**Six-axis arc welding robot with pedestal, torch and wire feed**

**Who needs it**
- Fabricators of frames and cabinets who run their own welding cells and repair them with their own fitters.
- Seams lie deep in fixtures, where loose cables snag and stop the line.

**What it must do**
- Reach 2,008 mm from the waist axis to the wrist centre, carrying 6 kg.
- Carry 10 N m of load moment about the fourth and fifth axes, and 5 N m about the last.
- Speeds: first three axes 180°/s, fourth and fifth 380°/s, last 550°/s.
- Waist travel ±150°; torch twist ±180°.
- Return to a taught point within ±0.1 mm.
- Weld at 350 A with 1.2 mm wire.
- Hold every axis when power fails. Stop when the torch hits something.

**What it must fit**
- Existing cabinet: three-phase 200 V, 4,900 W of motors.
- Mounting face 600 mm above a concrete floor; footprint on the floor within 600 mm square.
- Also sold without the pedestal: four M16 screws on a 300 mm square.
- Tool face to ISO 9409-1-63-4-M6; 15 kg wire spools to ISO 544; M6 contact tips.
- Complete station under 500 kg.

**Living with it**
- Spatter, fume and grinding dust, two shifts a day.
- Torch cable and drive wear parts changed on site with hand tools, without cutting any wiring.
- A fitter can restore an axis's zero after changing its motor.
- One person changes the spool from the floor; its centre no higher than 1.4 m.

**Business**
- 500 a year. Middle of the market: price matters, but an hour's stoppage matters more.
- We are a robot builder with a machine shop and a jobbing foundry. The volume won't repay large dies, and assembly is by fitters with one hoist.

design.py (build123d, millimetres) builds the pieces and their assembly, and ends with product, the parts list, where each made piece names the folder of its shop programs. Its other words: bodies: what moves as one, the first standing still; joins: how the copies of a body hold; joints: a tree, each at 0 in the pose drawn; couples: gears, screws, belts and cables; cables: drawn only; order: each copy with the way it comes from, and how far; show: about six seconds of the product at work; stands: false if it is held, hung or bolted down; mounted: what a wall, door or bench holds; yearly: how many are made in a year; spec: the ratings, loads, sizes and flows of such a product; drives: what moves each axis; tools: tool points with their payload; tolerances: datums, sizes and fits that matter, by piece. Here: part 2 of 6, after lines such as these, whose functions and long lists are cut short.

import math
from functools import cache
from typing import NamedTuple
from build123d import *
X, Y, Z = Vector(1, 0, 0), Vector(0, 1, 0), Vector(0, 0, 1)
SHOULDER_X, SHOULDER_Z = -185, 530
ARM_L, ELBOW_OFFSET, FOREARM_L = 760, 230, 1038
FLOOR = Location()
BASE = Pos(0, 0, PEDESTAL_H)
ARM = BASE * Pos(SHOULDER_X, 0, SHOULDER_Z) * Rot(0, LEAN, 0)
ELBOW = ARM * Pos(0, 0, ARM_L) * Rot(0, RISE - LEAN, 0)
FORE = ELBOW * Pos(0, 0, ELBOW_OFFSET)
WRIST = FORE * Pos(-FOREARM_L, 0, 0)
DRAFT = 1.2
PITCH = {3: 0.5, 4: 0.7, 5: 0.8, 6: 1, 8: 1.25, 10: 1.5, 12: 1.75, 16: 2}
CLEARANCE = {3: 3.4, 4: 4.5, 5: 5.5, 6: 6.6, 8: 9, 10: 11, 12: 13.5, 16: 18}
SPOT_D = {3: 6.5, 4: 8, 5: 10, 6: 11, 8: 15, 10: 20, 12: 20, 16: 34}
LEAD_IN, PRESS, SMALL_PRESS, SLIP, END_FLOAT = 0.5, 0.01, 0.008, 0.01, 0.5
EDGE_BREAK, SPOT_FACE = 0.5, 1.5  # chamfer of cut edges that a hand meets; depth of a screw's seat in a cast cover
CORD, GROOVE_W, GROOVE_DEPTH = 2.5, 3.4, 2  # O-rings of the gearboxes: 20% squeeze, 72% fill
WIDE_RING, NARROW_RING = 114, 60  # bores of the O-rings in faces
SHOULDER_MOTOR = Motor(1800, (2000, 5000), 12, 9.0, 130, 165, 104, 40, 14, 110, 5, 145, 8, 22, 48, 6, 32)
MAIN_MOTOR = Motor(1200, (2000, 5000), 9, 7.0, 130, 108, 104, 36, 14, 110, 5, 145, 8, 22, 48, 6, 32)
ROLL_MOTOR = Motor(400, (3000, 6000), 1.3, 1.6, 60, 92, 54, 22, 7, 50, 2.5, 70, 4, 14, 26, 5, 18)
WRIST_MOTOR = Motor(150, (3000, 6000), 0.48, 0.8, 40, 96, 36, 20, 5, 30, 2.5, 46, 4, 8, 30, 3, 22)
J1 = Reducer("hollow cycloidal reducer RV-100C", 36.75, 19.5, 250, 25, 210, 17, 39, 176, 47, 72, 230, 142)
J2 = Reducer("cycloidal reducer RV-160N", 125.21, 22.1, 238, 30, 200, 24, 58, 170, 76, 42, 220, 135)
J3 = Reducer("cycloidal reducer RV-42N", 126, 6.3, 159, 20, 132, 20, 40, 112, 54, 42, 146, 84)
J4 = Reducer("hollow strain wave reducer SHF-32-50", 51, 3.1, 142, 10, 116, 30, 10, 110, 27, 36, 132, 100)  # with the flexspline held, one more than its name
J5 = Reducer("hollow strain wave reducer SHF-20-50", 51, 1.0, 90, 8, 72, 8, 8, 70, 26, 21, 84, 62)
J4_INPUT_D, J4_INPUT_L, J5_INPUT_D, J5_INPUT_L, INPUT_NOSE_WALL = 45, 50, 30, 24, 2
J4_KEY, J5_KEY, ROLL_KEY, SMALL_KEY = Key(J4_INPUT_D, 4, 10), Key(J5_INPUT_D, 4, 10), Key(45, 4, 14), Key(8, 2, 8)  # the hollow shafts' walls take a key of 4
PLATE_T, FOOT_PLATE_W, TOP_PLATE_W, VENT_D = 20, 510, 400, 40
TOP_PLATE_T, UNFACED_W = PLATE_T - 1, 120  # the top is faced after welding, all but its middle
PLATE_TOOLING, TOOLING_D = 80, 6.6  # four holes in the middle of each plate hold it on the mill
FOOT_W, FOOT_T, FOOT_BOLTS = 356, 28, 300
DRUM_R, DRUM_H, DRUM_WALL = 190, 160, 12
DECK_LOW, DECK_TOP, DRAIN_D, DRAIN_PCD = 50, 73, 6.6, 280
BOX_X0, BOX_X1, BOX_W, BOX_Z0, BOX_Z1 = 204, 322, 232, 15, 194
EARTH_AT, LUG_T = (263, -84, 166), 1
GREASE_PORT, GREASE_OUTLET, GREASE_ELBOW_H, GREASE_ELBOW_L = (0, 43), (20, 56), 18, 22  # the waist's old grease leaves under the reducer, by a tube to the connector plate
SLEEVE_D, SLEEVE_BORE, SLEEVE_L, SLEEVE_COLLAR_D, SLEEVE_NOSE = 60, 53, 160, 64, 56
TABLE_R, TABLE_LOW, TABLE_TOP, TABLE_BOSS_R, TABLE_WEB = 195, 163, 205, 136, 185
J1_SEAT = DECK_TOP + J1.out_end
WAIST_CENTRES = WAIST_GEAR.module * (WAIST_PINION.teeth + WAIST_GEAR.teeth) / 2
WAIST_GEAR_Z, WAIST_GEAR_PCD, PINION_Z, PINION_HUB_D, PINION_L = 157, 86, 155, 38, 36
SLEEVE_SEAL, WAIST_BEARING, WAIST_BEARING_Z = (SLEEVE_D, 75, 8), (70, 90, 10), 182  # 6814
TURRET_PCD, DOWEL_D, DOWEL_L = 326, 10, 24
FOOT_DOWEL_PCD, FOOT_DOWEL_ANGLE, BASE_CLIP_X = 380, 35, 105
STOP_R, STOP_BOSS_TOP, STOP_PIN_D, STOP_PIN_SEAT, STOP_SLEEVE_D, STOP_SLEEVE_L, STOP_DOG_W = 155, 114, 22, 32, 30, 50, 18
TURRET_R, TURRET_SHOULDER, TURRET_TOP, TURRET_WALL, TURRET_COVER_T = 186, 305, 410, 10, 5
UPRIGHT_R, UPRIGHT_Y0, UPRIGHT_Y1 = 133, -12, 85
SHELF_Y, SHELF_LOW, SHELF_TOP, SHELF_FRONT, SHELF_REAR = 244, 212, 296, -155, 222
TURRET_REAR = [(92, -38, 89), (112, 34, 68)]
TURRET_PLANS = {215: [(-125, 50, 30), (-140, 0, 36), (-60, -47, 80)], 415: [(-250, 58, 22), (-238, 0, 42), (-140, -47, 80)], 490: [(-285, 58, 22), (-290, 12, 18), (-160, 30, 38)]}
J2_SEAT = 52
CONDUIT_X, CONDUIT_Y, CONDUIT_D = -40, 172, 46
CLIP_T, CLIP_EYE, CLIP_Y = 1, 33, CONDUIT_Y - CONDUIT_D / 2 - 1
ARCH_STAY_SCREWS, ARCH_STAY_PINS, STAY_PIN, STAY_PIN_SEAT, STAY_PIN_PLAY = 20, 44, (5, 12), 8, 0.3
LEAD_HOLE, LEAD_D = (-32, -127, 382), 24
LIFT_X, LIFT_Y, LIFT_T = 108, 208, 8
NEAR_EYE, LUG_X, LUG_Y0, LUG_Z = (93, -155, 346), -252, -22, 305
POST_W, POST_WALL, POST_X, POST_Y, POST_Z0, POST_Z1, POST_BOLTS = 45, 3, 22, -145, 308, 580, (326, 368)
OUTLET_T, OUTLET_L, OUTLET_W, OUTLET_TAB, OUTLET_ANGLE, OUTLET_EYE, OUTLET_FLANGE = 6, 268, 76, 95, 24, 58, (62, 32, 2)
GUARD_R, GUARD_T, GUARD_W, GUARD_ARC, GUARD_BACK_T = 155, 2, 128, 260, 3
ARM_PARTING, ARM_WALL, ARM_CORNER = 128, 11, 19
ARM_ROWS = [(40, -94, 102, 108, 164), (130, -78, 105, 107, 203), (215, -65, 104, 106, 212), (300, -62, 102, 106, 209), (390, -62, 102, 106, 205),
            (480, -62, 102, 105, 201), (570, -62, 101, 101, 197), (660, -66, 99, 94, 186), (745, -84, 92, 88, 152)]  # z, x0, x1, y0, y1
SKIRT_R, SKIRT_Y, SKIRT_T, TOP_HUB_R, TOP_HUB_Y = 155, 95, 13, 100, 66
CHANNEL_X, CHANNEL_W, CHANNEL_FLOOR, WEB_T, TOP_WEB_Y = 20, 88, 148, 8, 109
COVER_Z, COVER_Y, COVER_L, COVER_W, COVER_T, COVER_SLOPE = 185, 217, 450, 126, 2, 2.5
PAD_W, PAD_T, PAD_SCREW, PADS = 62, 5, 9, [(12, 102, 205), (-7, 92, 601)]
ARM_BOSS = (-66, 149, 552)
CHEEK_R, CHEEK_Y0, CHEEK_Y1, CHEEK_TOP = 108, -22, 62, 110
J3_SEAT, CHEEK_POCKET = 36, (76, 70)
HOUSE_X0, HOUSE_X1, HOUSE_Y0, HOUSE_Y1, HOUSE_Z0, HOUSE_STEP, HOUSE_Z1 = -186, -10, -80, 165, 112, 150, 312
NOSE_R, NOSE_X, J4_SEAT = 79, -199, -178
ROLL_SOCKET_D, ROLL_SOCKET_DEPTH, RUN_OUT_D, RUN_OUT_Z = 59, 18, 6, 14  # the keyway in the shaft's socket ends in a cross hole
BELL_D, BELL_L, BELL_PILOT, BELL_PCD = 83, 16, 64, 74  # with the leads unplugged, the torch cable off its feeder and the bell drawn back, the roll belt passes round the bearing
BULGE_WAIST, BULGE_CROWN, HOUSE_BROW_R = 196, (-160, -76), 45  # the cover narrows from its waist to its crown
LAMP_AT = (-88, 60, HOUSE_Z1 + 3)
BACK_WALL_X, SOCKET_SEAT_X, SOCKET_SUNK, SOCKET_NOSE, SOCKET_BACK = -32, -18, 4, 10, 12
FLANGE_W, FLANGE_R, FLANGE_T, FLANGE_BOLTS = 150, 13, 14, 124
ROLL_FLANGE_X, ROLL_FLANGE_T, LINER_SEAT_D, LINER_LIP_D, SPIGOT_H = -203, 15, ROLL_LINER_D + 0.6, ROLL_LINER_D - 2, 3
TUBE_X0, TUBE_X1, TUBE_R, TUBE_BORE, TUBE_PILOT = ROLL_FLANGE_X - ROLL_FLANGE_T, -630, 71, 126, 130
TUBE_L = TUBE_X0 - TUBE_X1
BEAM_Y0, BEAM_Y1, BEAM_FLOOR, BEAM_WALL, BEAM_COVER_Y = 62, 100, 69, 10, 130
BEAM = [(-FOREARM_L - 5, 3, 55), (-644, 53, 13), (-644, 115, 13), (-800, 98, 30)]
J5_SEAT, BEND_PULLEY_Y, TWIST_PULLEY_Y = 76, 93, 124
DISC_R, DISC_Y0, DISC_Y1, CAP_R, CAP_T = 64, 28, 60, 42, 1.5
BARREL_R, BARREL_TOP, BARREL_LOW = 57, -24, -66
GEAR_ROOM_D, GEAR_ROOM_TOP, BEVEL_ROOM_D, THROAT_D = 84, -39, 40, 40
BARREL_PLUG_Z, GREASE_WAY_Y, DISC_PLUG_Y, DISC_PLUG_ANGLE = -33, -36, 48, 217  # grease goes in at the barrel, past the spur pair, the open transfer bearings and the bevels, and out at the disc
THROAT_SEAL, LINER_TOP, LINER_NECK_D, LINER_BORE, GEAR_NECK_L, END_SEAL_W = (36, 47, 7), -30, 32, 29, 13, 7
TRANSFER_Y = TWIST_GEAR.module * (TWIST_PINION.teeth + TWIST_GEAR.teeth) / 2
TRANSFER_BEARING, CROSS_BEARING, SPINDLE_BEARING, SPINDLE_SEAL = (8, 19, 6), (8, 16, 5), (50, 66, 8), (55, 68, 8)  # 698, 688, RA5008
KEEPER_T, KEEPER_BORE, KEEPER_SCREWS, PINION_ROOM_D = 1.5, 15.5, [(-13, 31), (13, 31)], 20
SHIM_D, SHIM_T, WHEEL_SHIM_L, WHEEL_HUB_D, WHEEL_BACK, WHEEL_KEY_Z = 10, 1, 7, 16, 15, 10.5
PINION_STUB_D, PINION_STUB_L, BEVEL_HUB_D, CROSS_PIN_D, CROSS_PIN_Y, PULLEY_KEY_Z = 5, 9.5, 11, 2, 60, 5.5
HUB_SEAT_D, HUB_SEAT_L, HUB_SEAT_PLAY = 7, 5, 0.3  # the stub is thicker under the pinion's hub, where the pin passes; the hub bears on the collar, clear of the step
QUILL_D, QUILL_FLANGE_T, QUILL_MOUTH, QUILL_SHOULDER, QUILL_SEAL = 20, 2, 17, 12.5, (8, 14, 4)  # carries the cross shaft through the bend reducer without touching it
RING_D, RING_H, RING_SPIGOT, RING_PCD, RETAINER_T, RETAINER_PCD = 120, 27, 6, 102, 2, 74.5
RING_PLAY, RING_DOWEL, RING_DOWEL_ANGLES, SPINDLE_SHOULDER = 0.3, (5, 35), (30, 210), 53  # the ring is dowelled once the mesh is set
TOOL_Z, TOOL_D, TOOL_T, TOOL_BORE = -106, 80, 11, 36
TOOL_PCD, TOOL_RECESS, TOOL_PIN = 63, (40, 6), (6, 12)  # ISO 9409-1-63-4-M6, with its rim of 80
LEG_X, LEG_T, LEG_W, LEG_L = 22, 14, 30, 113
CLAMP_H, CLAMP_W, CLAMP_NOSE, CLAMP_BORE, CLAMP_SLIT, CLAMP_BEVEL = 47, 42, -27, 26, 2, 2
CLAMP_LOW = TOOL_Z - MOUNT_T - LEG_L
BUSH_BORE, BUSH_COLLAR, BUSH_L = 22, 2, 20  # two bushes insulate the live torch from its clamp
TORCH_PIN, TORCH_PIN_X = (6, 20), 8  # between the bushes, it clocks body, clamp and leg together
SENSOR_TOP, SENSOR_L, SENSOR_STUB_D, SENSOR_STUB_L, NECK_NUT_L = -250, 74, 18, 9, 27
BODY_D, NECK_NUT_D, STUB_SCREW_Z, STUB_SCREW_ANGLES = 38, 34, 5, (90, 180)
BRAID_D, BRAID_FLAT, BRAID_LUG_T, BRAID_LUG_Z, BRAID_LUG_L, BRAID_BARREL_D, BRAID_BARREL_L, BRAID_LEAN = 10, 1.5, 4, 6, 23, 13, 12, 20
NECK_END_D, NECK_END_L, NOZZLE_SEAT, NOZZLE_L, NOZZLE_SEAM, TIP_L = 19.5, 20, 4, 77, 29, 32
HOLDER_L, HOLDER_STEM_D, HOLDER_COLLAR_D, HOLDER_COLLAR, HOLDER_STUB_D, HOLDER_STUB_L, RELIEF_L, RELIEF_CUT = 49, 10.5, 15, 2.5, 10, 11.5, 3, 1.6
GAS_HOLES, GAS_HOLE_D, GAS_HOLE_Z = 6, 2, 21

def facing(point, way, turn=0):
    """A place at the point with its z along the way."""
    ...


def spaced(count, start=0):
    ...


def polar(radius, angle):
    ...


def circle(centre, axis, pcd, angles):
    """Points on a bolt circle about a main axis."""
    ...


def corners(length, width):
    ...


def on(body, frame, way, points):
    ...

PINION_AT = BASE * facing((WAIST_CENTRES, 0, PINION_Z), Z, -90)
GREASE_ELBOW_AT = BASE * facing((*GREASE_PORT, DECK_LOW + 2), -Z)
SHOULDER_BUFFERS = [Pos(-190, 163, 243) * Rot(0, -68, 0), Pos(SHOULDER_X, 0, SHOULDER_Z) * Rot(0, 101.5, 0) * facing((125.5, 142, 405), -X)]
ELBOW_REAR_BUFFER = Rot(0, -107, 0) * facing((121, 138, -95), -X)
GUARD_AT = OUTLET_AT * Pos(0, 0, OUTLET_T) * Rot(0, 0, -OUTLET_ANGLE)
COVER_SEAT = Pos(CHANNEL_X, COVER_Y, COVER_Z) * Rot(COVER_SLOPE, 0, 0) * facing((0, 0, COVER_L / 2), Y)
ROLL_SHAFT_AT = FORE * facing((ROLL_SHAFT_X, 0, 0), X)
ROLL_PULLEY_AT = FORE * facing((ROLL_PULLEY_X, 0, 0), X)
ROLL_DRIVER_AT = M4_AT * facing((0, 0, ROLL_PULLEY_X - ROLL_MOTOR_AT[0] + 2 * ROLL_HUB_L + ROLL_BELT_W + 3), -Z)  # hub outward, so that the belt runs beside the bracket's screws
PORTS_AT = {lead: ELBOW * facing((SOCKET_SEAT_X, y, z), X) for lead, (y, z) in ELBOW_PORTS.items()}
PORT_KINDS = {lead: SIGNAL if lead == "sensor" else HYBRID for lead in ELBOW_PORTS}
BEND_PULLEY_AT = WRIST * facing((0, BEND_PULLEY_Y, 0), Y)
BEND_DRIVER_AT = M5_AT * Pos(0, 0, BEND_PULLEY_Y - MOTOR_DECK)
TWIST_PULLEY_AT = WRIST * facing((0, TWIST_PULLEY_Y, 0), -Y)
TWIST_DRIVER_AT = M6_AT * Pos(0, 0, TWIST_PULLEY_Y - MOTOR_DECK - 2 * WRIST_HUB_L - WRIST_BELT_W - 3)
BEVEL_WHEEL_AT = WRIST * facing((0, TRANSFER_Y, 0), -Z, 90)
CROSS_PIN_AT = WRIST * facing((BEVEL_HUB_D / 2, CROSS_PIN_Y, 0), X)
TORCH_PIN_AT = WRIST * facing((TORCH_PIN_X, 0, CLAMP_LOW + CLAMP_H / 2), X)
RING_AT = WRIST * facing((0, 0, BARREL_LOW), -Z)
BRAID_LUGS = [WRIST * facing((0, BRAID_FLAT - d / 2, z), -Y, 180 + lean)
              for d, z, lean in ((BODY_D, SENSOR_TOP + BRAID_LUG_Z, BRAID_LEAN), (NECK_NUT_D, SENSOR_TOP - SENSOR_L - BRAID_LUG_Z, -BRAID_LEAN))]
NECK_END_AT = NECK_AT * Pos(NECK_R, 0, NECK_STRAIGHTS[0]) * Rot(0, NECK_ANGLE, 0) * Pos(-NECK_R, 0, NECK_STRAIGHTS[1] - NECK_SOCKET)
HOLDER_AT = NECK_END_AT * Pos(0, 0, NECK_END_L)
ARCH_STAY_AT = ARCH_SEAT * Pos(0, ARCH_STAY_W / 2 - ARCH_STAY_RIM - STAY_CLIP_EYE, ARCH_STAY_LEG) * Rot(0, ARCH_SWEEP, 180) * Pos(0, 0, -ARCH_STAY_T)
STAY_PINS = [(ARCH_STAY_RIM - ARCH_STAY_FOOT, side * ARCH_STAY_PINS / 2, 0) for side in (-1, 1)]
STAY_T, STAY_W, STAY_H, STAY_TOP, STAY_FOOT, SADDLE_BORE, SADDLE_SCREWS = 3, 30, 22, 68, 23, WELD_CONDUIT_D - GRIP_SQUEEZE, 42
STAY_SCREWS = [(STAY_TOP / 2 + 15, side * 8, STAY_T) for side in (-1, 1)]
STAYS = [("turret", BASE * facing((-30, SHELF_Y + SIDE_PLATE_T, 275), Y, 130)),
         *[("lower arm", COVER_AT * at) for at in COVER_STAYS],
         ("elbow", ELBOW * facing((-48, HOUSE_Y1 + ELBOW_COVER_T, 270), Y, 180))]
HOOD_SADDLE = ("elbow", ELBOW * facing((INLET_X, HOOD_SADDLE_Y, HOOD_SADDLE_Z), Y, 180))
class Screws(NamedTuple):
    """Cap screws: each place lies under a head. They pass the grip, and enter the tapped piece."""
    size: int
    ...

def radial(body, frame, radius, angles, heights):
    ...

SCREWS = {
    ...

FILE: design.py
    "Clamp foot screw": Screws(4, 16, 9, ("Torch leg",), "Torch clamp", on("flange", WRIST, X, [(LEG_X + 9, y, CLAMP_LOW + CLAMP_H / 2 + z) for y, z in corners(19, 30)]), 5),
    "Clamp screw": Screws(5, 25, 15, ("Torch clamp",), "Torch clamp", on("flange", WRIST, Y, [(-19.5, 15, CLAMP_LOW + CLAMP_H / 2 + z) for z in (-12, 12)]), 6),
    "Upper braid screw": Screws(6, 10, BRAID_LUG_T, (), "Torch body", on("flange", BRAID_LUGS[0], Z, [(0, 0, BRAID_LUG_T)]), overrun=2.5),
    "Lower braid screw": Screws(6, 10, BRAID_LUG_T, (), "Neck nut", on("flange", BRAID_LUGS[1], Z, [(0, 0, BRAID_LUG_T)]), overrun=0.5),
    "Post bolt": Screws(10, 60, POST_W, ("Spool post",), "Turret", on("turret", BASE, -Y, [(POST_X, POST_Y - POST_W, z) for z in POST_BOLTS])),
    "Hub screw": Screws(6, 16, OUTLET_T + GUARD_BACK_T, ("Outlet arm", "Guard back"), "Spool spindle", on("turret", GUARD_AT, -Z, circle((0, 0, -OUTLET_T), Z, 50, spaced(3, 90)))),
    "Turret stay screw": Screws(4, 8, STAY_T, (), "Turret side plate", on(*STAYS[0], Z, STAY_SCREWS)),
    "Arm stay screw": Screws(4, 8, STAY_T, (), "", on(*STAYS[1], Z, STAY_SCREWS) + on(*STAYS[2], Z, STAY_SCREWS)),
    "Elbow stay screw": Screws(4, 10, STAY_T, (), "Elbow cover", on(*STAYS[3], Z, STAY_SCREWS)),
    "Saddle screw": Screws(4, 8, 1.5, (), "", [spot for stay in STAYS for spot in on(*stay, Z, [(s * SADDLE_SCREWS / 2, 0, STAY_H + 1.5) for s in (-1, 1)])]),
    "Hood saddle screw": Screws(4, 8, 1.5, (), "Elbow cover", on(*HOOD_SADDLE, Z, [(s * SADDLE_SCREWS / 2, 0, 1.5) for s in (-1, 1)])),
}

# Bought parts that screw in by a stud of their own.
STUDS = {
    "Shoulder buffer": Screws(10, 15, 0, (), "Turret", [("turret", BASE * at) for at in SHOULDER_BUFFERS]),
    "Elbow buffer": Screws(8, 12, 0, (), "Elbow housing", on("elbow", ELBOW, -Z, [(-135, 130, 88)]) + [("elbow", ELBOW * ELBOW_REAR_BUFFER)]),
    "Wrist buffer": Screws(5, 8, 0, (), "Wrist beam", on("forearm", WRIST, -Y, [(79, BEAM_Y0, 0)])),
    "Eyebolt": Screws(12, 20.5, LIFT_T, ("Lifting bracket",), "Turret", on("turret", BASE, Z, [(LIFT_X, LIFT_Y, SHELF_TOP + LIFT_T)])),
    "Near eyebolt": Screws(12, 20.5, 0, (), "Turret", on("turret", BASE, Z, [NEAR_EYE])),
    "Servo lamp": Screws(12, 18, 0, (), "Elbow housing", on("elbow", ELBOW, Z, [LAMP_AT])),
    "Grease elbow": Screws(8, 8, 0, (), "Base", [("base", GREASE_ELBOW_AT)], 3, further=5),
    "Disc plug": Screws(6, 8, 0, (), "Wrist housing", radial("wrist", WRIST * facing((0, DISC_PLUG_Y, 0), -Y), DISC_R, [DISC_PLUG_ANGLE], [0]), further=33),
    "Hood plug": Screws(8, 6, 0, (), "Elbow cover", on("elbow", ELBOW, -X.rotate(Axis.Z, -20), [(-107.5, 184, 139)]), overrun=3),
}


class SetScrew(NamedTuple):
    """Along the x of a hub's place, at a height, with its tip on the shaft or its key."""
    size: int
    length: float
    body: str
    hub: str
    place: Location
    height: float
    tip_r: float
    hub_r: float
    angles: tuple = (0,)


FLAT = 0.5  # depth of the flats under the sensor's set screws; in the drives a key carries the torque, and the set screw keeps the hub in its place
SET_SCREWS = {
    "Pinion set screw": SetScrew(6, 6, "waist rotor", "Waist pinion", PINION_AT * Rot(0, 0, 90), 28, MAIN_MOTOR.shaft_d / 2, PINION_HUB_D / 2),
    "Roll shaft set screw": SetScrew(5, 5, "roll shaft", "Roll shaft", ROLL_SHAFT_AT, 5.5, J4_KEY.top, ROLL_SOCKET_D / 2),
    "Roll pulley set screw": SetScrew(4, 6, "roll shaft", "Roll pulley", ROLL_PULLEY_AT, 4, ROLL_KEY.top, 30),
    "Roll driver set screw": SetScrew(4, 5, "roll rotor", "Roll motor pulley", ROLL_DRIVER_AT, 4, ROLL_MOTOR.key.top, 14),
    "Bend pulley set screw": SetScrew(3, 5, "bend input", "Bend pulley", BEND_PULLEY_AT, 3, J5_KEY.top, 22),
    "Bend driver set screw": SetScrew(3, 5, "bend rotor", "Bend motor pulley", BEND_DRIVER_AT, 3, WRIST_MOTOR.key.top, 10.5),
    "Twist pulley set screw": SetScrew(3, 6, "cross shaft", "Twist pulley", TWIST_PULLEY_AT, 3.5, SMALL_KEY.top, 11),
    "Twist driver set screw": SetScrew(3, 5, "twist rotor", "Twist motor pulley", TWIST_DRIVER_AT, 3, WRIST_MOTOR.key.top, 10.5),
    "Bevel wheel set screw": SetScrew(3, 3, "transfer shaft", "Bevel wheel", BEVEL_WHEEL_AT, 12, SMALL_KEY.top, WHEEL_HUB_D / 2),
    "Sensor set screw": SetScrew(5, 10, "flange", "Torch body", WRIST, SENSOR_TOP + STUB_SCREW_Z, SENSOR_STUB_D / 2 - FLAT, BODY_D / 2, STUB_SCREW_ANGLES),
    "Neck set screw": SetScrew(5, 8, "flange", "Neck nut", WRIST, SENSOR_TOP - SENSOR_L - STUB_SCREW_Z, SENSOR_STUB_D / 2 - FLAT, NECK_NUT_D / 2, STUB_SCREW_ANGLES),
}


class Drilling(NamedTuple):
    """A hole from its mouth down; a tapped one has its thread's size and depth."""
    name: str
    place: Location
    d: float
    depth: float
    tap: int = 0
    tap_depth: float = 0
    flat: bool = False
    reamed: bool = False
    blind: bool = False


def tapped(name, place, size, depth, further=0):
    return Drilling(name, place, round(size - PITCH[size] + 0.01, 1), depth + 2 * PITCH[size] + further, size, depth)


def pin_hole(place, diameter, depth, blind=False):
    return Drilling("pin hole", place, diameter, depth, reamed=True, blind=blind)


def zero_marks(*marks):
    """Each is a piece, its link's frame, a point and the way out."""
    return [(piece, Drilling("zero mark", frame * facing(spot, way), MARK_D, MARK_DEPTH, blind=True)) for piece, frame, spot, way in marks]


def spare_taps(piece, frame, way, size, depth, *spots):
    return [(piece, tapped("spare thread", frame * facing(spot, way), size, depth)) for spot in spots]


# With the arm upright, the forearm square to it and all else as drawn, the two holes across each joint line up for a two-pin gauge.
MARK_D, MARK_DEPTH = 4, 4
SHOULDER_MARK, ELBOW_MARK, TWIST_MARKS = X.rotate(Axis.Y, -130), X.rotate(Axis.Y, 20), [X.rotate(Axis.Z, a) for a in (90, 210)]  # clear of the mount screws, and not opposite, so that both pairs line up only at zero
TOOL_PIN_AT = WRIST * Pos(-TOOL_PCD / 2, 0, TOOL_Z)
RING_DOWELS = [RING_AT * Pos(p) for p in circle((0, 0, 0), Z, RING_PCD, RING_DOWEL_ANGLES)]
OPEN_HOLES = [  # piece, and a hole that the lists of screws don't make
    *zero_marks(("Base", BASE, (3 - DRUM_R, 0, DRUM_H - 10), -X), ("Turntable", BASE, (-TABLE_R - 8, 0, TABLE_LOW + 10), -X)),
    *zero_marks(("Turret", BASE, SHOULDER_MARK * (UPRIGHT_R - 1.5) + (SHOULDER_X, UPRIGHT_Y1 - 10, SHOULDER_Z), SHOULDER_MARK), ("Lower arm", ARM, SHOULDER_MARK * SKIRT_R + Y * (SKIRT_Y + SKIRT_T / 2), SHOULDER_MARK)),
    *zero_marks(("Elbow housing", ELBOW, ELBOW_MARK * (CHEEK_R - 1) + Y * (CHEEK_Y1 - 12), ELBOW_MARK), ("Lower arm", ARM, ELBOW_MARK * (TOP_HUB_R + 1.5) + (0, TOP_HUB_Y + 9, ARM_L), ELBOW_MARK)),
    *zero_marks(("Elbow housing", FORE, (NOSE_X + 6, 0, NOSE_R), Z), ("Roll flange", FORE, (ROLL_FLANGE_X - ROLL_FLANGE_T / 2, 0, FLANGE_W / 2), Z)),
    *zero_marks(("Wrist beam", FORE, (BEAM[0][0] - BEAM[0][2], BEAM_Y0 + 10, 0), -X), ("Wrist housing", WRIST, (-DISC_R, DISC_Y1 - 6, 0), -X)),
    *[mark for way in TWIST_MARKS for mark in zero_marks(("Bearing ring", WRIST, way * RING_D / 2 + Z * (BARREL_LOW - RING_H + 6), way), ("Twist spindle", WRIST, way * TOOL_D / 2 + Z * (TOOL_Z + TOOL_T / 2), way))],
    *spare_taps("Turret", BASE, -X, 10, 20, (LUG_X, 21, LUG_Z), (LUG_X, -9, LUG_Z)), *spare_taps("Turret", BASE, -Y, 6, 8, (LUG_X + 10, LUG_Y0, LUG_Z - 14)),
    *spare_taps("Turret", BASE, Vector(-0.65, -0.7, -0.3), 6, 6, (SHOULDER_X, -107, 394)),
    *spare_taps("Lower arm", ARM, -Y, 5, 6, (-38, 102, 544), (33, 101, 556), (80, 104, 486), (-40, 105.5, 219), (23, 106, 160)), *spare_taps("Lower arm", ARM, -X, 10, 10, ARM_BOSS),
    *spare_taps("Forearm tube", FORE, X, 8, FLANGE_T + 3, (TUBE_X0, 56, 107)),
    *[("Elbow housing", Drilling("nose hole", FORE * Rot(a, 0, 0) * facing((NOSE_X + x, -NOSE_R, 0), -Y), 3, 2.5, blind=True)) for x in (4, 9) for a in (-6, 1)],
    *[("Elbow housing", hole) for lead, at in PORTS_AT.items() for c in [PORT_KINDS[lead]]
      for hole in (Drilling("socket", at * Pos(0, 0, SOCKET_SUNK), c.spot_d, SOCKET_SUNK, flat=True), Drilling("socket", at, c.thread + 0.5, SOCKET_SEAT_X - BACK_WALL_X + 1.5))],
    *[("Turntable", pin_hole(ARCH_STAY_AT * Pos(spot), STAY_PIN[0], STAY_PIN_SEAT + 0.5)) for spot in STAY_PINS],
    ("Spool post", Drilling("vent", BASE * facing((POST_X - 14, POST_Y - POST_W, POST_Z0 + 8), -Y), 5, POST_WALL + 0.3)),
    ("Wrist housing", Drilling("grease way", WRIST * facing((0, GREASE_WAY_Y, GEAR_ROOM_TOP), -Z), 4, BARREL_PLUG_Z - GEAR_ROOM_TOP, blind=True)),
    *[("Neck end", Drilling("spanner hole", at, 4, 2.5, blind=True)) for _, at in radial("flange", NECK_END_AT, NECK_END_D / 2, (90, 270), [NECK_END_L - 6])],
    *[("Tip holder", Drilling("gas hole", at, GAS_HOLE_D, 3)) for _, at in radial("flange", HOLDER_AT, HOLDER_STEM_D / 2, spaced(GAS_HOLES), [GAS_HOLE_Z])],
    *[(piece, pin_hole(TOOL_PIN_AT * facing((0, 0, 0), way), TOOL_PIN[0], TOOL_PIN[1] / 2 + 0.5)) for piece, way in (("Twist spindle", -Z), ("Torch mount", Z))],
    *[(piece, pin_hole(at * Pos(0, 0, z), RING_DOWEL[0], depth + 0.5)) for at in RING_DOWELS for piece, z, depth in (("Bearing ring", RING_H, RING_H), ("Wrist housing", 0, RING_DOWEL[1] - RING_H))],
    ("Torch body", pin_hole(TORCH_PIN_AT * Pos(0, 0, BUSH_BORE / 2 - TORCH_PIN_X), TORCH_PIN[0], BUSH_BORE / 2 - TORCH_PIN_X + 0.5, True)),
    ("Torch clamp", pin_hole(TORCH_PIN_AT * Pos(0, 0, LEG_X - TORCH_PIN_X), TORCH_PIN[0], LEG_X - BUSH_BORE / 2)),
    ("Torch leg", pin_hole(TORCH_PIN_AT * facing((0, 0, LEG_X - TORCH_PIN_X), -Z), TORCH_PIN[0], TORCH_PIN_X + TORCH_PIN[1] - LEG_X + 0.5)),
    *[("Quill", Drilling("screw hole", at * Pos(0, 0, QUILL_FLANGE_T - s.grip), CLEARANCE[s.size], QUILL_FLANGE_T + 0.3)) for s in [SCREWS["Bend output screw"]] for _, at in s.places],
    ("Bevel pinion", Drilling("pin hole", CROSS_PIN_AT, CROSS_PIN_D, BEVEL_HUB_D + 0.3)),
    ("Roll shaft", Drilling("run-out", ROLL_SHAFT_AT * facing((ROLL_SOCKET_D / 2, 0, RUN_OUT_Z), X), RUN_OUT_D, (ROLL_SOCKET_D - J4_INPUT_D) / 2 + 0.5)),
    ("Cross shaft", Drilling("pin hole", CROSS_PIN_AT * Pos(0, 0, (HUB_SEAT_D - BEVEL_HUB_D) / 2), CROSS_PIN_D, HUB_SEAT_D + 0.3)),
]

def drillings(piece):
    """All drilled holes of a piece, in its own coordinates."""
    home, found = PIECES[piece].copies[0][1].inverse(), []
    for name, s in (SCREWS | STUDS).items():
        for _, at in s.places:
            if s.sunk and piece == (s.through or (s.into,))[0]:
                found.append(Drilling(name, home * at * Pos(0, 0, s.sunk - s.washer), SPOT_D[s.size], s.sunk, flat=True))
            if piece in s.through:
                found.append(Drilling(name, home * at, s.hole or CLEARANCE[s.size], s.grip + 0.3))
            if piece == s.into:
                found.append(tapped(name, home * at * Pos(0, 0, -s.grip), s.size, s.length - s.grip + 2 * PITCH[s.size] + s.overrun, s.further))
    if piece == "Base":
        found += [Drilling("drain", Pos(p), DRAIN_D, DECK_TOP - DECK_LOW) for p in circle((0, 0, DECK_TOP - 3), Z, DRAIN_PCD, (45, 90, 135, 225, 270, 315))]
    if piece in ("Pedestal foot", "Pedestal top"):
        found += [Drilling("tooling hole", Pos(x, y, PLATE_T), TOOLING_D, PLATE_T + 0.3) for x, y in corners(PLATE_TOOLING, PLATE_TOOLING)]
    for name, s in SET_SCREWS.items():
        if piece == s.hub:
            found += [tapped(name, home * at, s.size, s.hub_r - s.tip_r + 4.5 * PITCH[s.size]) for _, at in radial(s.body, s.place, s.hub_r, s.angles, [s.height])]
    return found + [h._replace(place=home * h.place) for owner, h in OPEN_HOLES if owner == piece]


class Bore(NamedTuple):
    """A machined recess in a casting: the middle of its mouth, the way out, and what is already open in its floor."""
    name: str
    mouth: tuple
    way: Vector
    d: float
    depth: float
    open_d: float = 0
    plain: bool = False  # no room for the chamfer mill

    @property
    def fit(self):
        return self.name.endswith(("seat", "pilot"))

    @property
    def lead_in(self):
        return self.d >= 40 and not self.plain and (self.fit or self.name.endswith("recess"))


DOWEL_ANGLES, BEAM_DOWEL_PCD, BEAM_DOWEL_ANGLE = (117.5, 267.5), 156, 147.5
DOWELS = circle((0, 0, TABLE_TOP), Z, TURRET_PCD, DOWEL_ANGLES)
FOOT_DOWELS = circle((0, 0, 0), Z, FOOT_DOWEL_PCD, spaced(2, FOOT_DOWEL_ANGLE))
BEAM_DOWELS = [polar(BEAM_DOWEL_PCD / 2, a) for a in spaced(2, BEAM_DOWEL_ANGLE)]
J2_OUT, J3_OUT, J5_OUT = J2_SEAT + J2.out_end, J3_SEAT + J3.out_end, J5_SEAT + J5.flange_t - J5.out_end
QUILL_Y = J5_OUT - QUILL_FLANGE_T
BORES = {
    "Base": [Bore("carrier seat", (0, 0, DECK_TOP + 5), Z, J1.out_d, 5, SLEEVE_D), Bore("sleeve seat", (0, 0, DECK_TOP), Z, SLEEVE_D, DECK_TOP - DECK_LOW + 1, SLEEVE_D),
             Bore("grease pocket", (*GREASE_PORT, DECK_TOP), Z, 20, 4), Bore("stop pin seat", (-STOP_R, 0, STOP_BOSS_TOP), Z, STOP_PIN_D, STOP_PIN_SEAT), *[Bore("dowel", tuple(p), -Z, DOWEL_D, DOWEL_L / 2 + 0.5) for p in FOOT_DOWELS]],
    "Pedestal top": [Bore("dowel", (p.X, p.Y, TOP_PLATE_T), Z, DOWEL_D, DOWEL_L / 2 + 0.5) for p in FOOT_DOWELS],
    "Turntable": [Bore("reducer pilot", (0, 0, J1_SEAT), -Z, J1.pilot_d, 23, 164), Bore("motor pilot", (WAIST_CENTRES, 0, TABLE_TOP), Z, MAIN_MOTOR.pilot_d, MAIN_MOTOR.pilot_h + GROOVE_DEPTH),
                  Bore("pinion room", (WAIST_CENTRES, 0, TABLE_TOP - MAIN_MOTOR.pilot_h - GROOVE_DEPTH), Z, 58, 47), Bore("seal seat", (0, 0, TABLE_TOP), Z, SLEEVE_SEAL[1], SLEEVE_SEAL[2], 66),
                  Bore("sleeve way", (0, 0, TABLE_TOP - 8), Z, 66, 16, 66), Bore("bearing seat", (0, 0, WAIST_BEARING_Z), -Z, WAIST_BEARING[1] + 2 * SLIP, WAIST_BEARING[2] + END_FLOAT, 66),
                  Bore("bearing relief", (0, 0, WAIST_BEARING_Z + WAIST_BEARING[2] + END_FLOAT), -Z, 84, 1.5, 66), *[Bore("dowel", tuple(p), Z, DOWEL_D, DOWEL_L / 2 + 0.2) for p in DOWELS]],
    "Turret": [Bore("reducer recess", (SHOULDER_X, UPRIGHT_Y1, SHOULDER_Z), Y, J2.flange_d + 4, UPRIGHT_Y1 - J2_SEAT, J2.pilot_d),
               Bore("reducer pilot", (SHOULDER_X, J2_SEAT, SHOULDER_Z), Y, J2.pilot_d, 40, SHOULDER_MOTOR.pilot_d),
               Bore("motor pilot", (SHOULDER_X, UPRIGHT_Y0, SHOULDER_Z), -Y, SHOULDER_MOTOR.pilot_d, 28, SHOULDER_MOTOR.pilot_d), *[Bore("dowel", tuple(p), -Z, DOWEL_D, DOWEL_L / 2 + 0.2) for p in DOWELS]],
    "Lower arm": [Bore("shoulder carrier seat", (0, J2_OUT - 6, 0), -Y, J2.out_d, 6, 100), Bore("elbow carrier seat", (0, J3_OUT - 6, ARM_L), -Y, J3.out_d, 6, 46)],
    "Elbow housing": [Bore("elbow reducer recess", (0, CHEEK_Y1, 0), Y, J3.flange_d + 5, CHEEK_Y1 - J3_SEAT, J3.pilot_d), Bore("elbow reducer pilot", (0, J3_SEAT, 0), Y, J3.pilot_d, 26, MAIN_MOTOR.pilot_d),
                      Bore("motor pilot", (0, CHEEK_Y0, 0), -Y, MAIN_MOTOR.pilot_d, 36, MAIN_MOTOR.pilot_d),
                      Bore("roll reducer recess", (NOSE_X, 0, ELBOW_OFFSET), -X, J4.flange_d + 3, J4_SEAT - NOSE_X, J4.pilot_d), Bore("roll reducer pilot", (J4_SEAT, 0, ELBOW_OFFSET), -X, J4.pilot_d, 21, J4.pilot_d),
                      Bore("bell pilot", (HOUSE_X1, 0, ELBOW_OFFSET), X, BELL_PILOT, 19, BELL_PILOT)],
    "Forearm tube": [Bore("rear pilot", (TUBE_L, 0, 0), X, TUBE_PILOT, SPIGOT_H + 1, TUBE_BORE), *[Bore("dowel", (0, y, z), -X, 6, 8.2) for y, z in BEAM_DOWELS]],
    "Wrist beam": [Bore("reducer seat", (-FOREARM_L, J5_SEAT + 3, 0), Y, J5.flange_d, 3, J5.out_d + 2), Bore("output way", (-FOREARM_L, J5_SEAT, 0), Y, J5.out_d + 2, 15, J5.out_d + 2),
                   *[Bore("dowel", (TUBE_X1, y, z), X, 6, 8.2) for y, z in BEAM_DOWELS]],
    "Wrist housing": [Bore("gear room and ring pilot", (0, 0, BARREL_LOW), -Z, GEAR_ROOM_D, GEAR_ROOM_TOP - BARREL_LOW, THROAT_D), Bore("seal seat", (0, 0, GEAR_ROOM_TOP), -Z, *THROAT_SEAL[1:], THROAT_D),
                      Bore("throat", (0, 0, GEAR_ROOM_TOP + THROAT_SEAL[2]), -Z, THROAT_D, 9, THROAT_D),
                      Bore("pinion room", (0, TRANSFER_Y, BARREL_LOW), -Z, PINION_ROOM_D, GEAR_ROOM_TOP - BARREL_LOW), Bore("shaft way", (0, TRANSFER_Y, GEAR_ROOM_TOP), -Z, 15, 23, 15),
                      Bore("bearing seat", (0, TRANSFER_Y, GEAR_ROOM_TOP), -Z, TRANSFER_BEARING[1] + SLIP, 17), Bore("output pilot", (0, DISC_Y1, 0), Y, J5.out_d, DISC_Y1 - QUILL_Y, BEVEL_ROOM_D),
                      Bore("bevel room and seal seat", (0, QUILL_Y, 0), Y, BEVEL_ROOM_D, QUILL_Y - DISC_Y0 + 1, BEVEL_ROOM_D, plain=True)],
}
GEAR_CENTRES = {"Turntable": ("reducer pilot", "motor pilot", "bearing seat"), "Wrist housing": ("bearing seat", "output pilot")}
GROOVES = {  # for O-rings in faces: middle, way out, the ring's bore
    "Base": [((0, 0, DECK_TOP), Z, WIDE_RING)],
    "Turret": [((SHOULDER_X, UPRIGHT_Y0, SHOULDER_Z), -Y, WIDE_RING)],
    "Lower arm": [((0, J2_OUT, 0), -Y, WIDE_RING), ((0, J3_OUT, ARM_L), -Y, NARROW_RING)],
    "Elbow housing": [((0, CHEEK_Y0, 0), -Y, WIDE_RING)],
}
CASE_RING_Z = -7  # groove on each cycloidal reducer's pilot


def in_grooves(bore):
    links = {"Base": ("base", BASE), "Turret": ("turret", BASE), "Lower arm": ("lower arm", ARM), "Elbow housing": ("elbow", ELBOW)}
    return [spot for piece, grooves in GROOVES.items() for middle, way, d in grooves if d == bore for spot in on(*links[piece], way, [Vector(middle) - way * GROOVE_DEPTH / 2])]


# ---------------------------------------------------------------- sketches and features
def outline(points, radius=0):
    """A face through corners (x, y) or (x, y, radius)."""
    spots, path = [Vector(p[0], p[1]) for p in points], []
    for k, p in enumerate(points):
        here, r = spots[k], p[2] if len(p) > 2 else radius
        back, ahead = (spots[k - 1] - here).normalized(), (spots[(k + 1) % len(spots)] - here).normalized()
        half = math.radians(back.get_angle(ahead)) / 2
        path.append([here + back * (r / math.tan(half)), here + (back + ahead).normalized() * (r / math.sin(half) - r), here + ahead * (r / math.tan(half))] if r else [here])
    return joined(path)


def wrapped(circles, grow=0):
    """The face inside a band laid anticlockwise round circles (x, y, radius); a negative radius is a hollow."""
    circles = [(Vector(x, y), r + grow) for x, y, r in circles]
    leaves = [math.atan2((b - a).Y, (b - a).X) - math.acos((r - s) / (b - a).length) for (a, r), (b, s) in zip(circles, circles[1:] + circles[:1])]
    path = []
    for k, (centre, r) in enumerate(circles):
        arc = (leaves[k] - leaves[k - 1]) % math.tau - math.tau * (r < 0)
        path.append([centre + Vector(*polar(r, math.degrees(leaves[k - 1] + arc * f))) for f in (0, 0.5, 1)])
    return joined(path)


def joined(path):
    """Corners and three-point arcs, with straight lines between them."""
    edges = []
    for here, ahead in zip(path, path[1:] + path[:1]):
        edges += [Edge.make_three_point_arc(*here)] if len(here) == 3 else []
        edges.append(Edge.make_line(here[-1], ahead[0]))
    face = Face(Wire(edges))
    return face if face.normal_at().Z > 0 else -face


def oblong(x0, x1, y0, y1, radius=0):
    return outline([(x0, y0), (x1, y0), (x1, y1), (x0, y1)], radius)


def disc(radius, x=0, y=0):
    return Face(Wire.make_circle(radius, Plane((x, y, 0))))


def prism(face, axis, start, end, draft=0, edge=0):
    """A sketch across a main axis (y, z across X; x, z across Y), extruded from start to end with draft and a rounded far edge."""
    plane, sign = (Plane.YZ, 1) if axis.X else (Plane.XZ, -1) if axis.Y else (Plane.XY, 1)
    with BuildPart() as part:
        extrude(face, abs(end - start), taper=draft)
        if edge:
            fillet(part.faces().sort_by(Axis.Z)[-1].edges(), edge)
    solid = part.solid() if (end - start) * sign > 0 else part.solid().mirror(Plane.XY)
    return solid.moved(plane.offset(start * sign).location)


def turned(profile, place=FLOOR):
    """A profile of (radius, z) or (radius, z, corner radius) revolved about the z of a place."""
    return Solid.revolve(Plane.XZ * outline(profile), 360, Axis.Z).moved(place)


def ring(bore, outside, z0, z1, place=FLOOR):
    return turned([(bore / 2, z0), (outside / 2, z0), (outside / 2, z1), (bore / 2, z1)], place)


def block(x0, x1, y0, y1, z0, z1):
    return Solid.make_box(x1 - x0, y1 - y0, z1 - z0, Plane((x0, y0, z0)))


def stepped(steps, inside=False, edge=LEAD_IN):
    """One side of a turned profile from steps of (diameter, z0, z1), with every edge that stands out chamfered."""
    sign, points = -1 if inside else 1, []
    for k, (d, z0, z1) in enumerate(steps):
        c0, c1 = (min(edge, sign * (d - steps[n][0]) / 4) if 0 <= n < len(steps) else edge for n in (k - 1, k + 1))
        points += [(d / 2 - sign * c0, z0), (d / 2, z0 + c0)] if c0 > 0.1 else [(d / 2, z0)]
        points += [(d / 2, z1 - c1), (d / 2 - sign * c1, z1)] if c1 > 0.1 else [(d / 2, z1)]
    return points


def seal_cone(diameter, z, less):
    """The 20 degree lead-in that opens a seal's lip, rising from a nose that is smaller by this much."""
    return [((diameter - less) / 2, z), (diameter / 2, z + round(less / 2 / math.tan(math.radians(20)), 1))]


def blend(radius, *near):
    """Rounds the seam that the last feature left, or its run of edges nearest to a point."""
    seam = edges(Select.NEW)
    fillet(seam.sort_by_distance(near)[0] if near else seam, radius)


def break_edges(*rimmed):
    """Chamfers the outlines of cut faces of the part being built."""
    chamfer(list(dict.fromkeys(edge for face in rimmed for edge in face.outer_wire().edges())), EDGE_BREAK)


def machine(piece):
    """Cuts a piece's bores, grooves and screw holes in the part being built."""
    for b in BORES.get(piece, []):
        r = b.d / 2
        mouth = [(r, -LEAD_IN), (r + LEAD_IN, 0)] if b.lead_in else [(r, 0)]
        add(turned([(0, -b.depth), (r, -b.depth), *mouth, (0, 0)], facing(b.mouth, b.way)), mode=Mode.SUBTRACT)
    for middle, way, bore in GROOVES.get(piece, []):
        add(ring(bore, bore + 2 * GROOVE_W, -GROOVE_DEPTH, 0, facing(middle, way)), mode=Mode.SUBTRACT)
    for flat in (True, False):
        cutters = []
        for h in drillings(piece):
            thread = [(h.d / 2, -h.tap_depth), (h.tap / 2, -h.tap_depth)] if h.tap else []
            cutters += [turned([(0, -h.depth), (h.d / 2, -h.depth), *thread, ((h.tap or h.d) / 2, 0.3), (0, 0.3)], h.place)] * (h.flat == flat)
        if cutters:
            add(cutters, mode=Mode.SUBTRACT)


def flank(gear, teeth):
    """Radii and half angles of an involute tooth, from its root to its tip."""
    pressure, pitch_r = math.radians(20), gear.module * teeth / 2
    base_r, root_r, tip_r = pitch_r * math.cos(pressure), pitch_r + gear.module * (gear.shift - 1.25), pitch_r + gear.module * (gear.shift + 1)
    half = (gear.module * (math.pi / 2 + 2 * gear.shift * math.tan(pressure)) - gear.backlash) / (2 * pitch_r) + math.tan(pressure) - pressure
    low = max(base_r, root_r)
    radii = [root_r] * (root_r < base_r) + [low, low + 0.4 * (tip_r - low), tip_r]
    return [(r, math.degrees(half - math.tan(a) + a)) for r in radii for a in [math.acos(min(1, base_r / r))]]


def tooth_gap(gear, teeth):
    """The gap between two teeth, about the x axis."""
    side = [(r, 180 / teeth - a) for r, a in flank(gear, teeth)]
    left, right = ([Vector(*polar(r, sign * a)) for r, a in side] for sign in (-1, 1))
    out = X * gear.module
    return joined([*[[p] for p in left[:-3]], left[-3:], [left[-1] + out], [right[-1] + out], right[-3:][::-1], *[[p] for p in right[:-3]]])


def tip_d(gear):
    return gear.module * (gear.teeth + 2 + 2 * gear.shift)


def cut_teeth(gear):
    """Spur teeth from z = 0, with a tooth on the x axis."""
    gap = prism(tooth_gap(gear, gear.teeth), Z, -1, gear.width + 0.5)
    add([gap.rotate(Axis.Z, a) for a in spaced(gear.teeth, 180 / gear.teeth)], mode=Mode.SUBTRACT)


# ---------------------------------------------------------------- castings: the skin, the room that the core leaves, and the machined piece
def casting(piece, skin, room):
    with BuildPart() as part:
        add(skin)
        add(room, mode=Mode.SUBTRACT)
        machine(piece)
    return part.part


@cache
def base_skin():
    half, cut = FOOT_W / 2, 14
    foot = [p for sx, sy in ((1, 1), (-1, -1)) for p in ((sx * half, sy * (cut - half)), (sx * half, sy * (half - cut)), (sx * (half - cut), sy * half), (sx * (cut - half), sy * half))]
    with BuildPart() as part:
        add(prism(outline(foot, 8), Z, 0, FOOT_T, DRAFT, 3))
        add(prism(disc(DRUM_R), Z, 0, DRUM_H, DRAFT, 2))
        blend(5)
        add(prism(oblong(-DRUM_R - 3, -150, -78, 78, 4), Z, 0, FOOT_T - 4, DRAFT, 2))  # datum pad
        add(prism(oblong(120, BOX_X0 + 20, -106, 106, 10), Z, BOX_Z0, DRUM_H - 4, DRAFT, 6))  # neck
        blend(4)
        add(prism(oblong(BOX_X0, BOX_X1 + 20, -BOX_W / 2, BOX_W / 2, 12), Z, BOX_Z0, BOX_Z1, DRAFT))  # connector box
        split(bisect_by=Plane.YZ.offset(BOX_X1), keep=Keep.BOTTOM)
    return part.part


@cache
def base_room():
    inner = DRUM_R - DRUM_WALL - 3
    with BuildPart() as part:
        add(turned([(0, DECK_TOP + 5), (100, DECK_TOP + 5), (106, DECK_TOP - 3, 4), (inner - 3, DECK_TOP - 3, 8), (inner, DRUM_H + 5), (0, DRUM_H + 5)]))
        add(turned([(0, -5), (166, -5), (163, DECK_LOW, 10), (0, DECK_LOW)]))
        add(prism(oblong(-70, 70, 25, DECK_LOW + 8, 8), X, 120, 230))  # cable tunnel
        add(prism(oblong(-90, 90, 40, DRUM_H - 17, 10), X, DRUM_R + 40, DRUM_R - 2, edge=5))  # hollow of the neck
        add(prism(oblong(BOX_X0 + 14, BOX_X1 - 14, -100, 100, 10), Z, BOX_Z1 - 14, 24, edge=6))
        add(prism(oblong(BOX_X0 + 20, BOX_X1 - 20, -92, 92, 12), Z, 150, BOX_Z1 + 5))
        add(prism(oblong(-88, 88, 38, 164, 12), X, 290, BOX_X1 + 5))
        add(prism(oblong(EARTH_AT[0] - 10, EARTH_AT[0] + 10, -110, EARTH_AT[1] + 9, 6), Z, EARTH_AT[2] - 22, EARTH_AT[2] + 2), mode=Mode.SUBTRACT)  # boss of the earth screw
        add(prism(oblong(-DRUM_R - 20, 22 - STOP_R, -24, 24, 20), Z, DECK_LOW + 10, STOP_BOSS_TOP, edge=3), mode=Mode.SUBTRACT)  # boss of the stop pin
    return part.part


def make_base():
    with BuildPart() as part:
        add(casting("Base", base_skin(), base_room()))
        foot, *_, lid_seat = part.faces().sort_by(Axis.Z)
        break_edges(foot, lid_seat, part.faces().sort_by(Axis.X)[-1])
    return part.part


@cache
def turntable_skin():
    with BuildPart() as part:
        add(turned([(0, J1_SEAT), (TABLE_BOSS_R - 2, J1_SEAT), (TABLE_BOSS_R, TABLE_WEB, 6), (TABLE_R - 16, TABLE_WEB, 4), (TABLE_R - 15, TABLE_LOW),
                    (TABLE_R - 0.7, TABLE_LOW, 2), (TABLE_R, TABLE_TOP - 10), (TABLE_R - 1, TABLE_TOP, 7), (0, TABLE_TOP)]))
        add(prism(oblong(TABLE_BOSS_R - 10, STOP_R + 13, -STOP_DOG_W / 2 - 1, STOP_DOG_W / 2 + 1, 4), Z, TABLE_WEB + 2, J1_SEAT + 4, DRAFT, 2))  # dog of the waist stop
        add(prism(oblong(-TABLE_R - 9, -TABLE_R + 8, -14, 14, 3), Z, TABLE_TOP - 10, TABLE_LOW + 1, 3))  # carries the zero mark
    return part.part


@cache
def turntable_room():
    return turned([(0, J1_SEAT - 5), (84, J1_SEAT - 5), (82, WAIST_BEARING_Z, 4), (0, WAIST_BEARING_Z)])


def make_turntable():
    return casting("Turntable", turntable_skin(), turntable_room())


def turret_body(wall):
    """The raised middle of the turret, which houses the waist motor and leans forward under the shoulder."""
    return Solid.make_loft([(Pos(0, 0, z) * wrapped(front + TURRET_REAR, -wall)).outer_wire() for z, front in TURRET_PLANS.items()], ruled=True)


def shelf(grow, rise=0):
    """The outline of the turret's cable box, at its side plate."""
    low, top, r = SHELF_LOW - grow, SHELF_TOP + grow + rise, max(11 + grow, 8)
    return outline([(SHELF_FRONT - grow, low, r), (SHELF_REAR + grow, low, r), (SHELF_REAR + grow, top, r), (-20, top, 40), (-110, top - 20, 40), (SHELF_FRONT - grow, top - 20, r)])


def turret_lid(inset):
    return wrapped([(34, -107, 20), *TURRET_REAR, (34, 78, 20)], -inset)


def eye_boss():
    """A column under the near eyebolt, which runs out into the drum."""
    x, y, top = NEAR_EYE
    with BuildPart() as part:
        add(prism(outline([(x - 16, y - 16, 15), (x + 16, y - 16, 15), (x + 16, -120), (x - 16, -120)]), Z, 245, top, edge=1))
        add(prism(outline([(y + 8, 240), (y + 40, 240), (y + 40, top + 5), (y - 17, top + 5), (y - 17, 306)]), X, x - 20, x + 20), mode=Mode.INTERSECT)
    return part.part


@cache
def turret_skin():
    upright = wrapped([(SHOULDER_X, SHOULDER_Z, UPRIGHT_R), (-218, 345, 35), (-150, 232, 24), (-25, 385, 34)])
    with BuildPart() as part:
        add(turret_body(0))
        add(block(SHOULDER_X - 40, 250, -200, 200, TURRET_TOP, 600), mode=Mode.SUBTRACT)
        blend(4, 0, 95, TURRET_TOP)
        add(turned([(0, -100), (119, -100), (127, 200), (0, 200)], facing((SHOULDER_X, 0, SHOULDER_Z), -Y)), mode=Mode.SUBTRACT)  # scoop under the shoulder motor
        add(turned([(0, TABLE_TOP), (TURRET_R + 1, TABLE_TOP), (TURRET_R + 1, TURRET_SHOULDER - 2, 24), (0, TURRET_SHOULDER + 4)]))
        blend(14, 0, 95, TURRET_SHOULDER)
        add(prism(upright, Y, 0, UPRIGHT_Y1, DRAFT, 3) + prism(upright, Y, 0, UPRIGHT_Y0, DRAFT, 7))
        loft([Plane.XZ * shelf(5, 18), Plane.XZ.offset(-SHELF_Y) * shelf(0)], ruled=True)
        add(prism(oblong(POST_X - 26, POST_X + 26, 285, 388, 6), Y, -110, POST_Y, 3))  # pad of the spool post
        blend(8, POST_X + 26, -127, 350)
        add([prism(oblong(LUG_X, -200, 282, 326, 5), Y, 0, y, DRAFT, 3) for y in (34, LUG_Y0)])  # lug for the hoist ring and the transport lock
        add([turned([(0, -depth), (30 + depth / 10, -depth), (30, 0, 3), (0, 0)], at) for at, depth in zip(SHOULDER_BUFFERS, (60, 28))])
        add(eye_boss())
        split(bisect_by=Plane.XY.offset(TABLE_TOP))
        add(block(LIFT_X - 48, LIFT_X + 48, LIFT_Y - 32, SHELF_Y + 5, SHELF_TOP, SHELF_TOP + 20), mode=Mode.SUBTRACT)  # seat of the lifting bracket
    return part.part


@cache
def turret_room():
    floor = TABLE_TOP + 20
    with BuildPart() as part:
        add(turret_body(TURRET_WALL))
        add(prism(outline([(-150, floor + 2), (250, floor + 2), (250, TURRET_TOP - 14), (-90, TURRET_TOP - 14), (-130, 386), (-246, 386)]), Y, -200, 200), mode=Mode.INTERSECT)
        add(turned([(0, TABLE_TOP - 5), (146, TABLE_TOP - 5), (146, floor), (TURRET_R - 12, floor, 5), (TURRET_R - 12, TURRET_SHOULDER - 14, 14), (0, TURRET_SHOULDER - 10)]))
        add(prism(turret_lid(11), Z, TABLE_TOP - 5, floor + 10))
        add(prism((turret_lid(18) + Pos(WAIST_CENTRES, 0) * centred(MAIN_MOTOR.frame + 3, MAIN_MOTOR.frame + 3, 13)).face(), Z, TURRET_TOP - 30, TURRET_TOP + 5))  # the waist motor lifts out here
        loft([Plane.XZ.offset(-14) * shelf(-12, 18), Plane.XZ.offset(-SHELF_Y - 5) * shelf(-12)], ruled=True)
        add(prism(wrapped([(CONDUIT_X - 22, CONDUIT_Y, 27), (CONDUIT_X + 22, CONDUIT_Y, 27)]), Z, 260, 330))
        add(prism(outline([(-135, 372), (-6, 372), (-43, 488), (-57, 488), (-82, 440), (-125, 406)], 5), Y, 2, 71, edge=4))  # hollow of the upright
        add(prism(oblong(CONDUIT_X - 27, CONDUIT_X - 3, 200, 262, 6), Y, CLIP_Y - 16, CLIP_Y), mode=Mode.SUBTRACT)  # rib of the harness clip
        add(prism(disc(15, LIFT_X, LIFT_Y), Z, SHELF_TOP - 22, SHELF_TOP + 10, -5), mode=Mode.SUBTRACT)  # boss for the eyebolt
        add(ring(0, LEAD_D, -TURRET_WALL - 5, 5, facing(LEAD_HOLE, -Y)))
    return part.part


def make_turret():
    return casting("Turret", turret_skin(), turret_room())


@cache
def turret_cover_skin():
    with BuildPart() as part:
        add(prism(turret_lid(3), Z, 0, TURRET_COVER_T, 3, 1.5))
        add(prism(disc(68, WAIST_CENTRES - 4, -6), Z, 4, 26, 30, 10))
        blend(4)
    return part.part


@cache
def turret_cover_room():
    return prism(disc(68, WAIST_CENTRES - 4, -6), Z, -5, 21, 30, 6)


def make_turret_cover():
    return casting("Turret cover", turret_cover_skin(), turret_cover_room())


def arm_body(wall):
    """The lower arm between its hubs; both flanks lean in from the parting."""
    sections, slope, r = [], math.tan(math.radians(1.5)), ARM_CORNER - wall
    for z, x0, x1, y0, y1 in ARM_ROWS:
        x0, x1, y0, y1 = x0 + wall, x1 - wall, y0 + wall, y1 - wall
        near, far = (ARM_PARTING - y0) * slope, (y1 - ARM_PARTING) * slope
        face = outline([(x0 + near, y0, r), (x1 - near, y0, r), (x1, ARM_PARTING), (x1 - far, y1, r), (x0 + far, y1, r), (x0, ARM_PARTING)])
        sections.append((Pos(0, 0, z) * face).outer_wire())
    return Solid.make_loft(sections)


@cache
def lower_arm_skin():
    with BuildPart() as part:
        add(arm_body(0))
        add(turned([(0, SKIRT_Y), (SKIRT_R, SKIRT_Y), (SKIRT_R, SKIRT_Y + SKIRT_T), (143, 111, 3), (140, 124, 5), (125, 131, 8), (117, 174, 16), (0, 174)], facing((0, 0, 0), Y, 90)))
        add(turned([(0, TOP_HUB_Y), (TOP_HUB_R + 1, TOP_HUB_Y, 3), (TOP_HUB_R + 3, ARM_PARTING), (TOP_HUB_R, 162, 18), (0, 162)], facing((0, 0, ARM_L), Y, -90)))
        add(prism(oblong(-COVER_W / 2, COVER_W / 2, -COVER_L / 2, COVER_L / 2, 8), Z, -10, 0, 3).moved(COVER_SEAT))
        add([prism(outline([(-50, 190, 2), (-50, 316, 2), (-81, 304, 5)]), Y, ARM_PARTING, y, 2) for y in (124, 162)])  # ramp that meets the shoulder buffer
        blend(6)
        add(prism(disc(19, *ARM_BOSS[1:]), X, ARM_BOSS[0] + 8, ARM_BOSS[0], 35, 1.5))  # boss for the transport lock
        blend(6)
        for x, y, z in PADS:
            add(prism(oblong(x - 33, x + 33, z - 33, z + 33, 18), Y, y + 13, y, 5))
    return part.part


def harness_channel(grow=0):
    left, right = CHANNEL_X - CHANNEL_W / 2, CHANNEL_X + CHANNEL_W / 2
    return wrapped([(0, 0, 90), (right + 150, 185, -150), (right + 150, 650, -150), (0, ARM_L, 72), (left - 150, 612, -150), (left - 150, 185, -150)], grow)


@cache
def lower_arm_room():
    with BuildPart() as part:
        add(arm_body(ARM_WALL))
        add(block(-100, 150, 50, 250, 160, 640), mode=Mode.INTERSECT)
        add(block(-100, 150, CHANNEL_FLOOR - WEB_T, CHANNEL_FLOOR, 0, ARM_L), mode=Mode.SUBTRACT)  # the web closes the box section
        add([prism(disc(24, CHANNEL_X, z), Y, 130, 160) for z in (240, 400, 560)])  # core windows
        add(prism(harness_channel(), Y, CHANNEL_FLOOR, 230))
        add(prism(disc(66, 0, ARM_L), Y, 160, TOP_WEB_Y, 3, 6))
        add(turned([(0, 80), (110, 80), (107, 115, 4), (94, J2_OUT - 6), (52, J2_OUT - 6), (50, J2_OUT + 5, 3), (0, J2_OUT + 5)], facing((0, 0, 0), Y)))
        add(turned([(0, 55), (74, 55), (72, J3_OUT - 6, 4), (24, J3_OUT - 6), (23, J3_OUT + 5, 3), (0, J3_OUT + 5)], facing((0, 0, ARM_L), Y)))
    return part.part


def make_lower_arm():
    return casting("Lower arm", lower_arm_skin(), lower_arm_room())


def brow(wall):
    """What the round along the elbow housing's near upper edge takes away."""
    y, z = HOUSE_Y0 - 0.5 + wall, HOUSE_Z1 - wall
    return prism(outline([(y, z - 70), (y, z, HOUSE_BROW_R - wall), (y + 60, z + 1), (y + 60, z + 30), (y - 30, z + 30), (y - 30, z - 70)]), X, HOUSE_X0 - 5, HOUSE_X1 + 5)
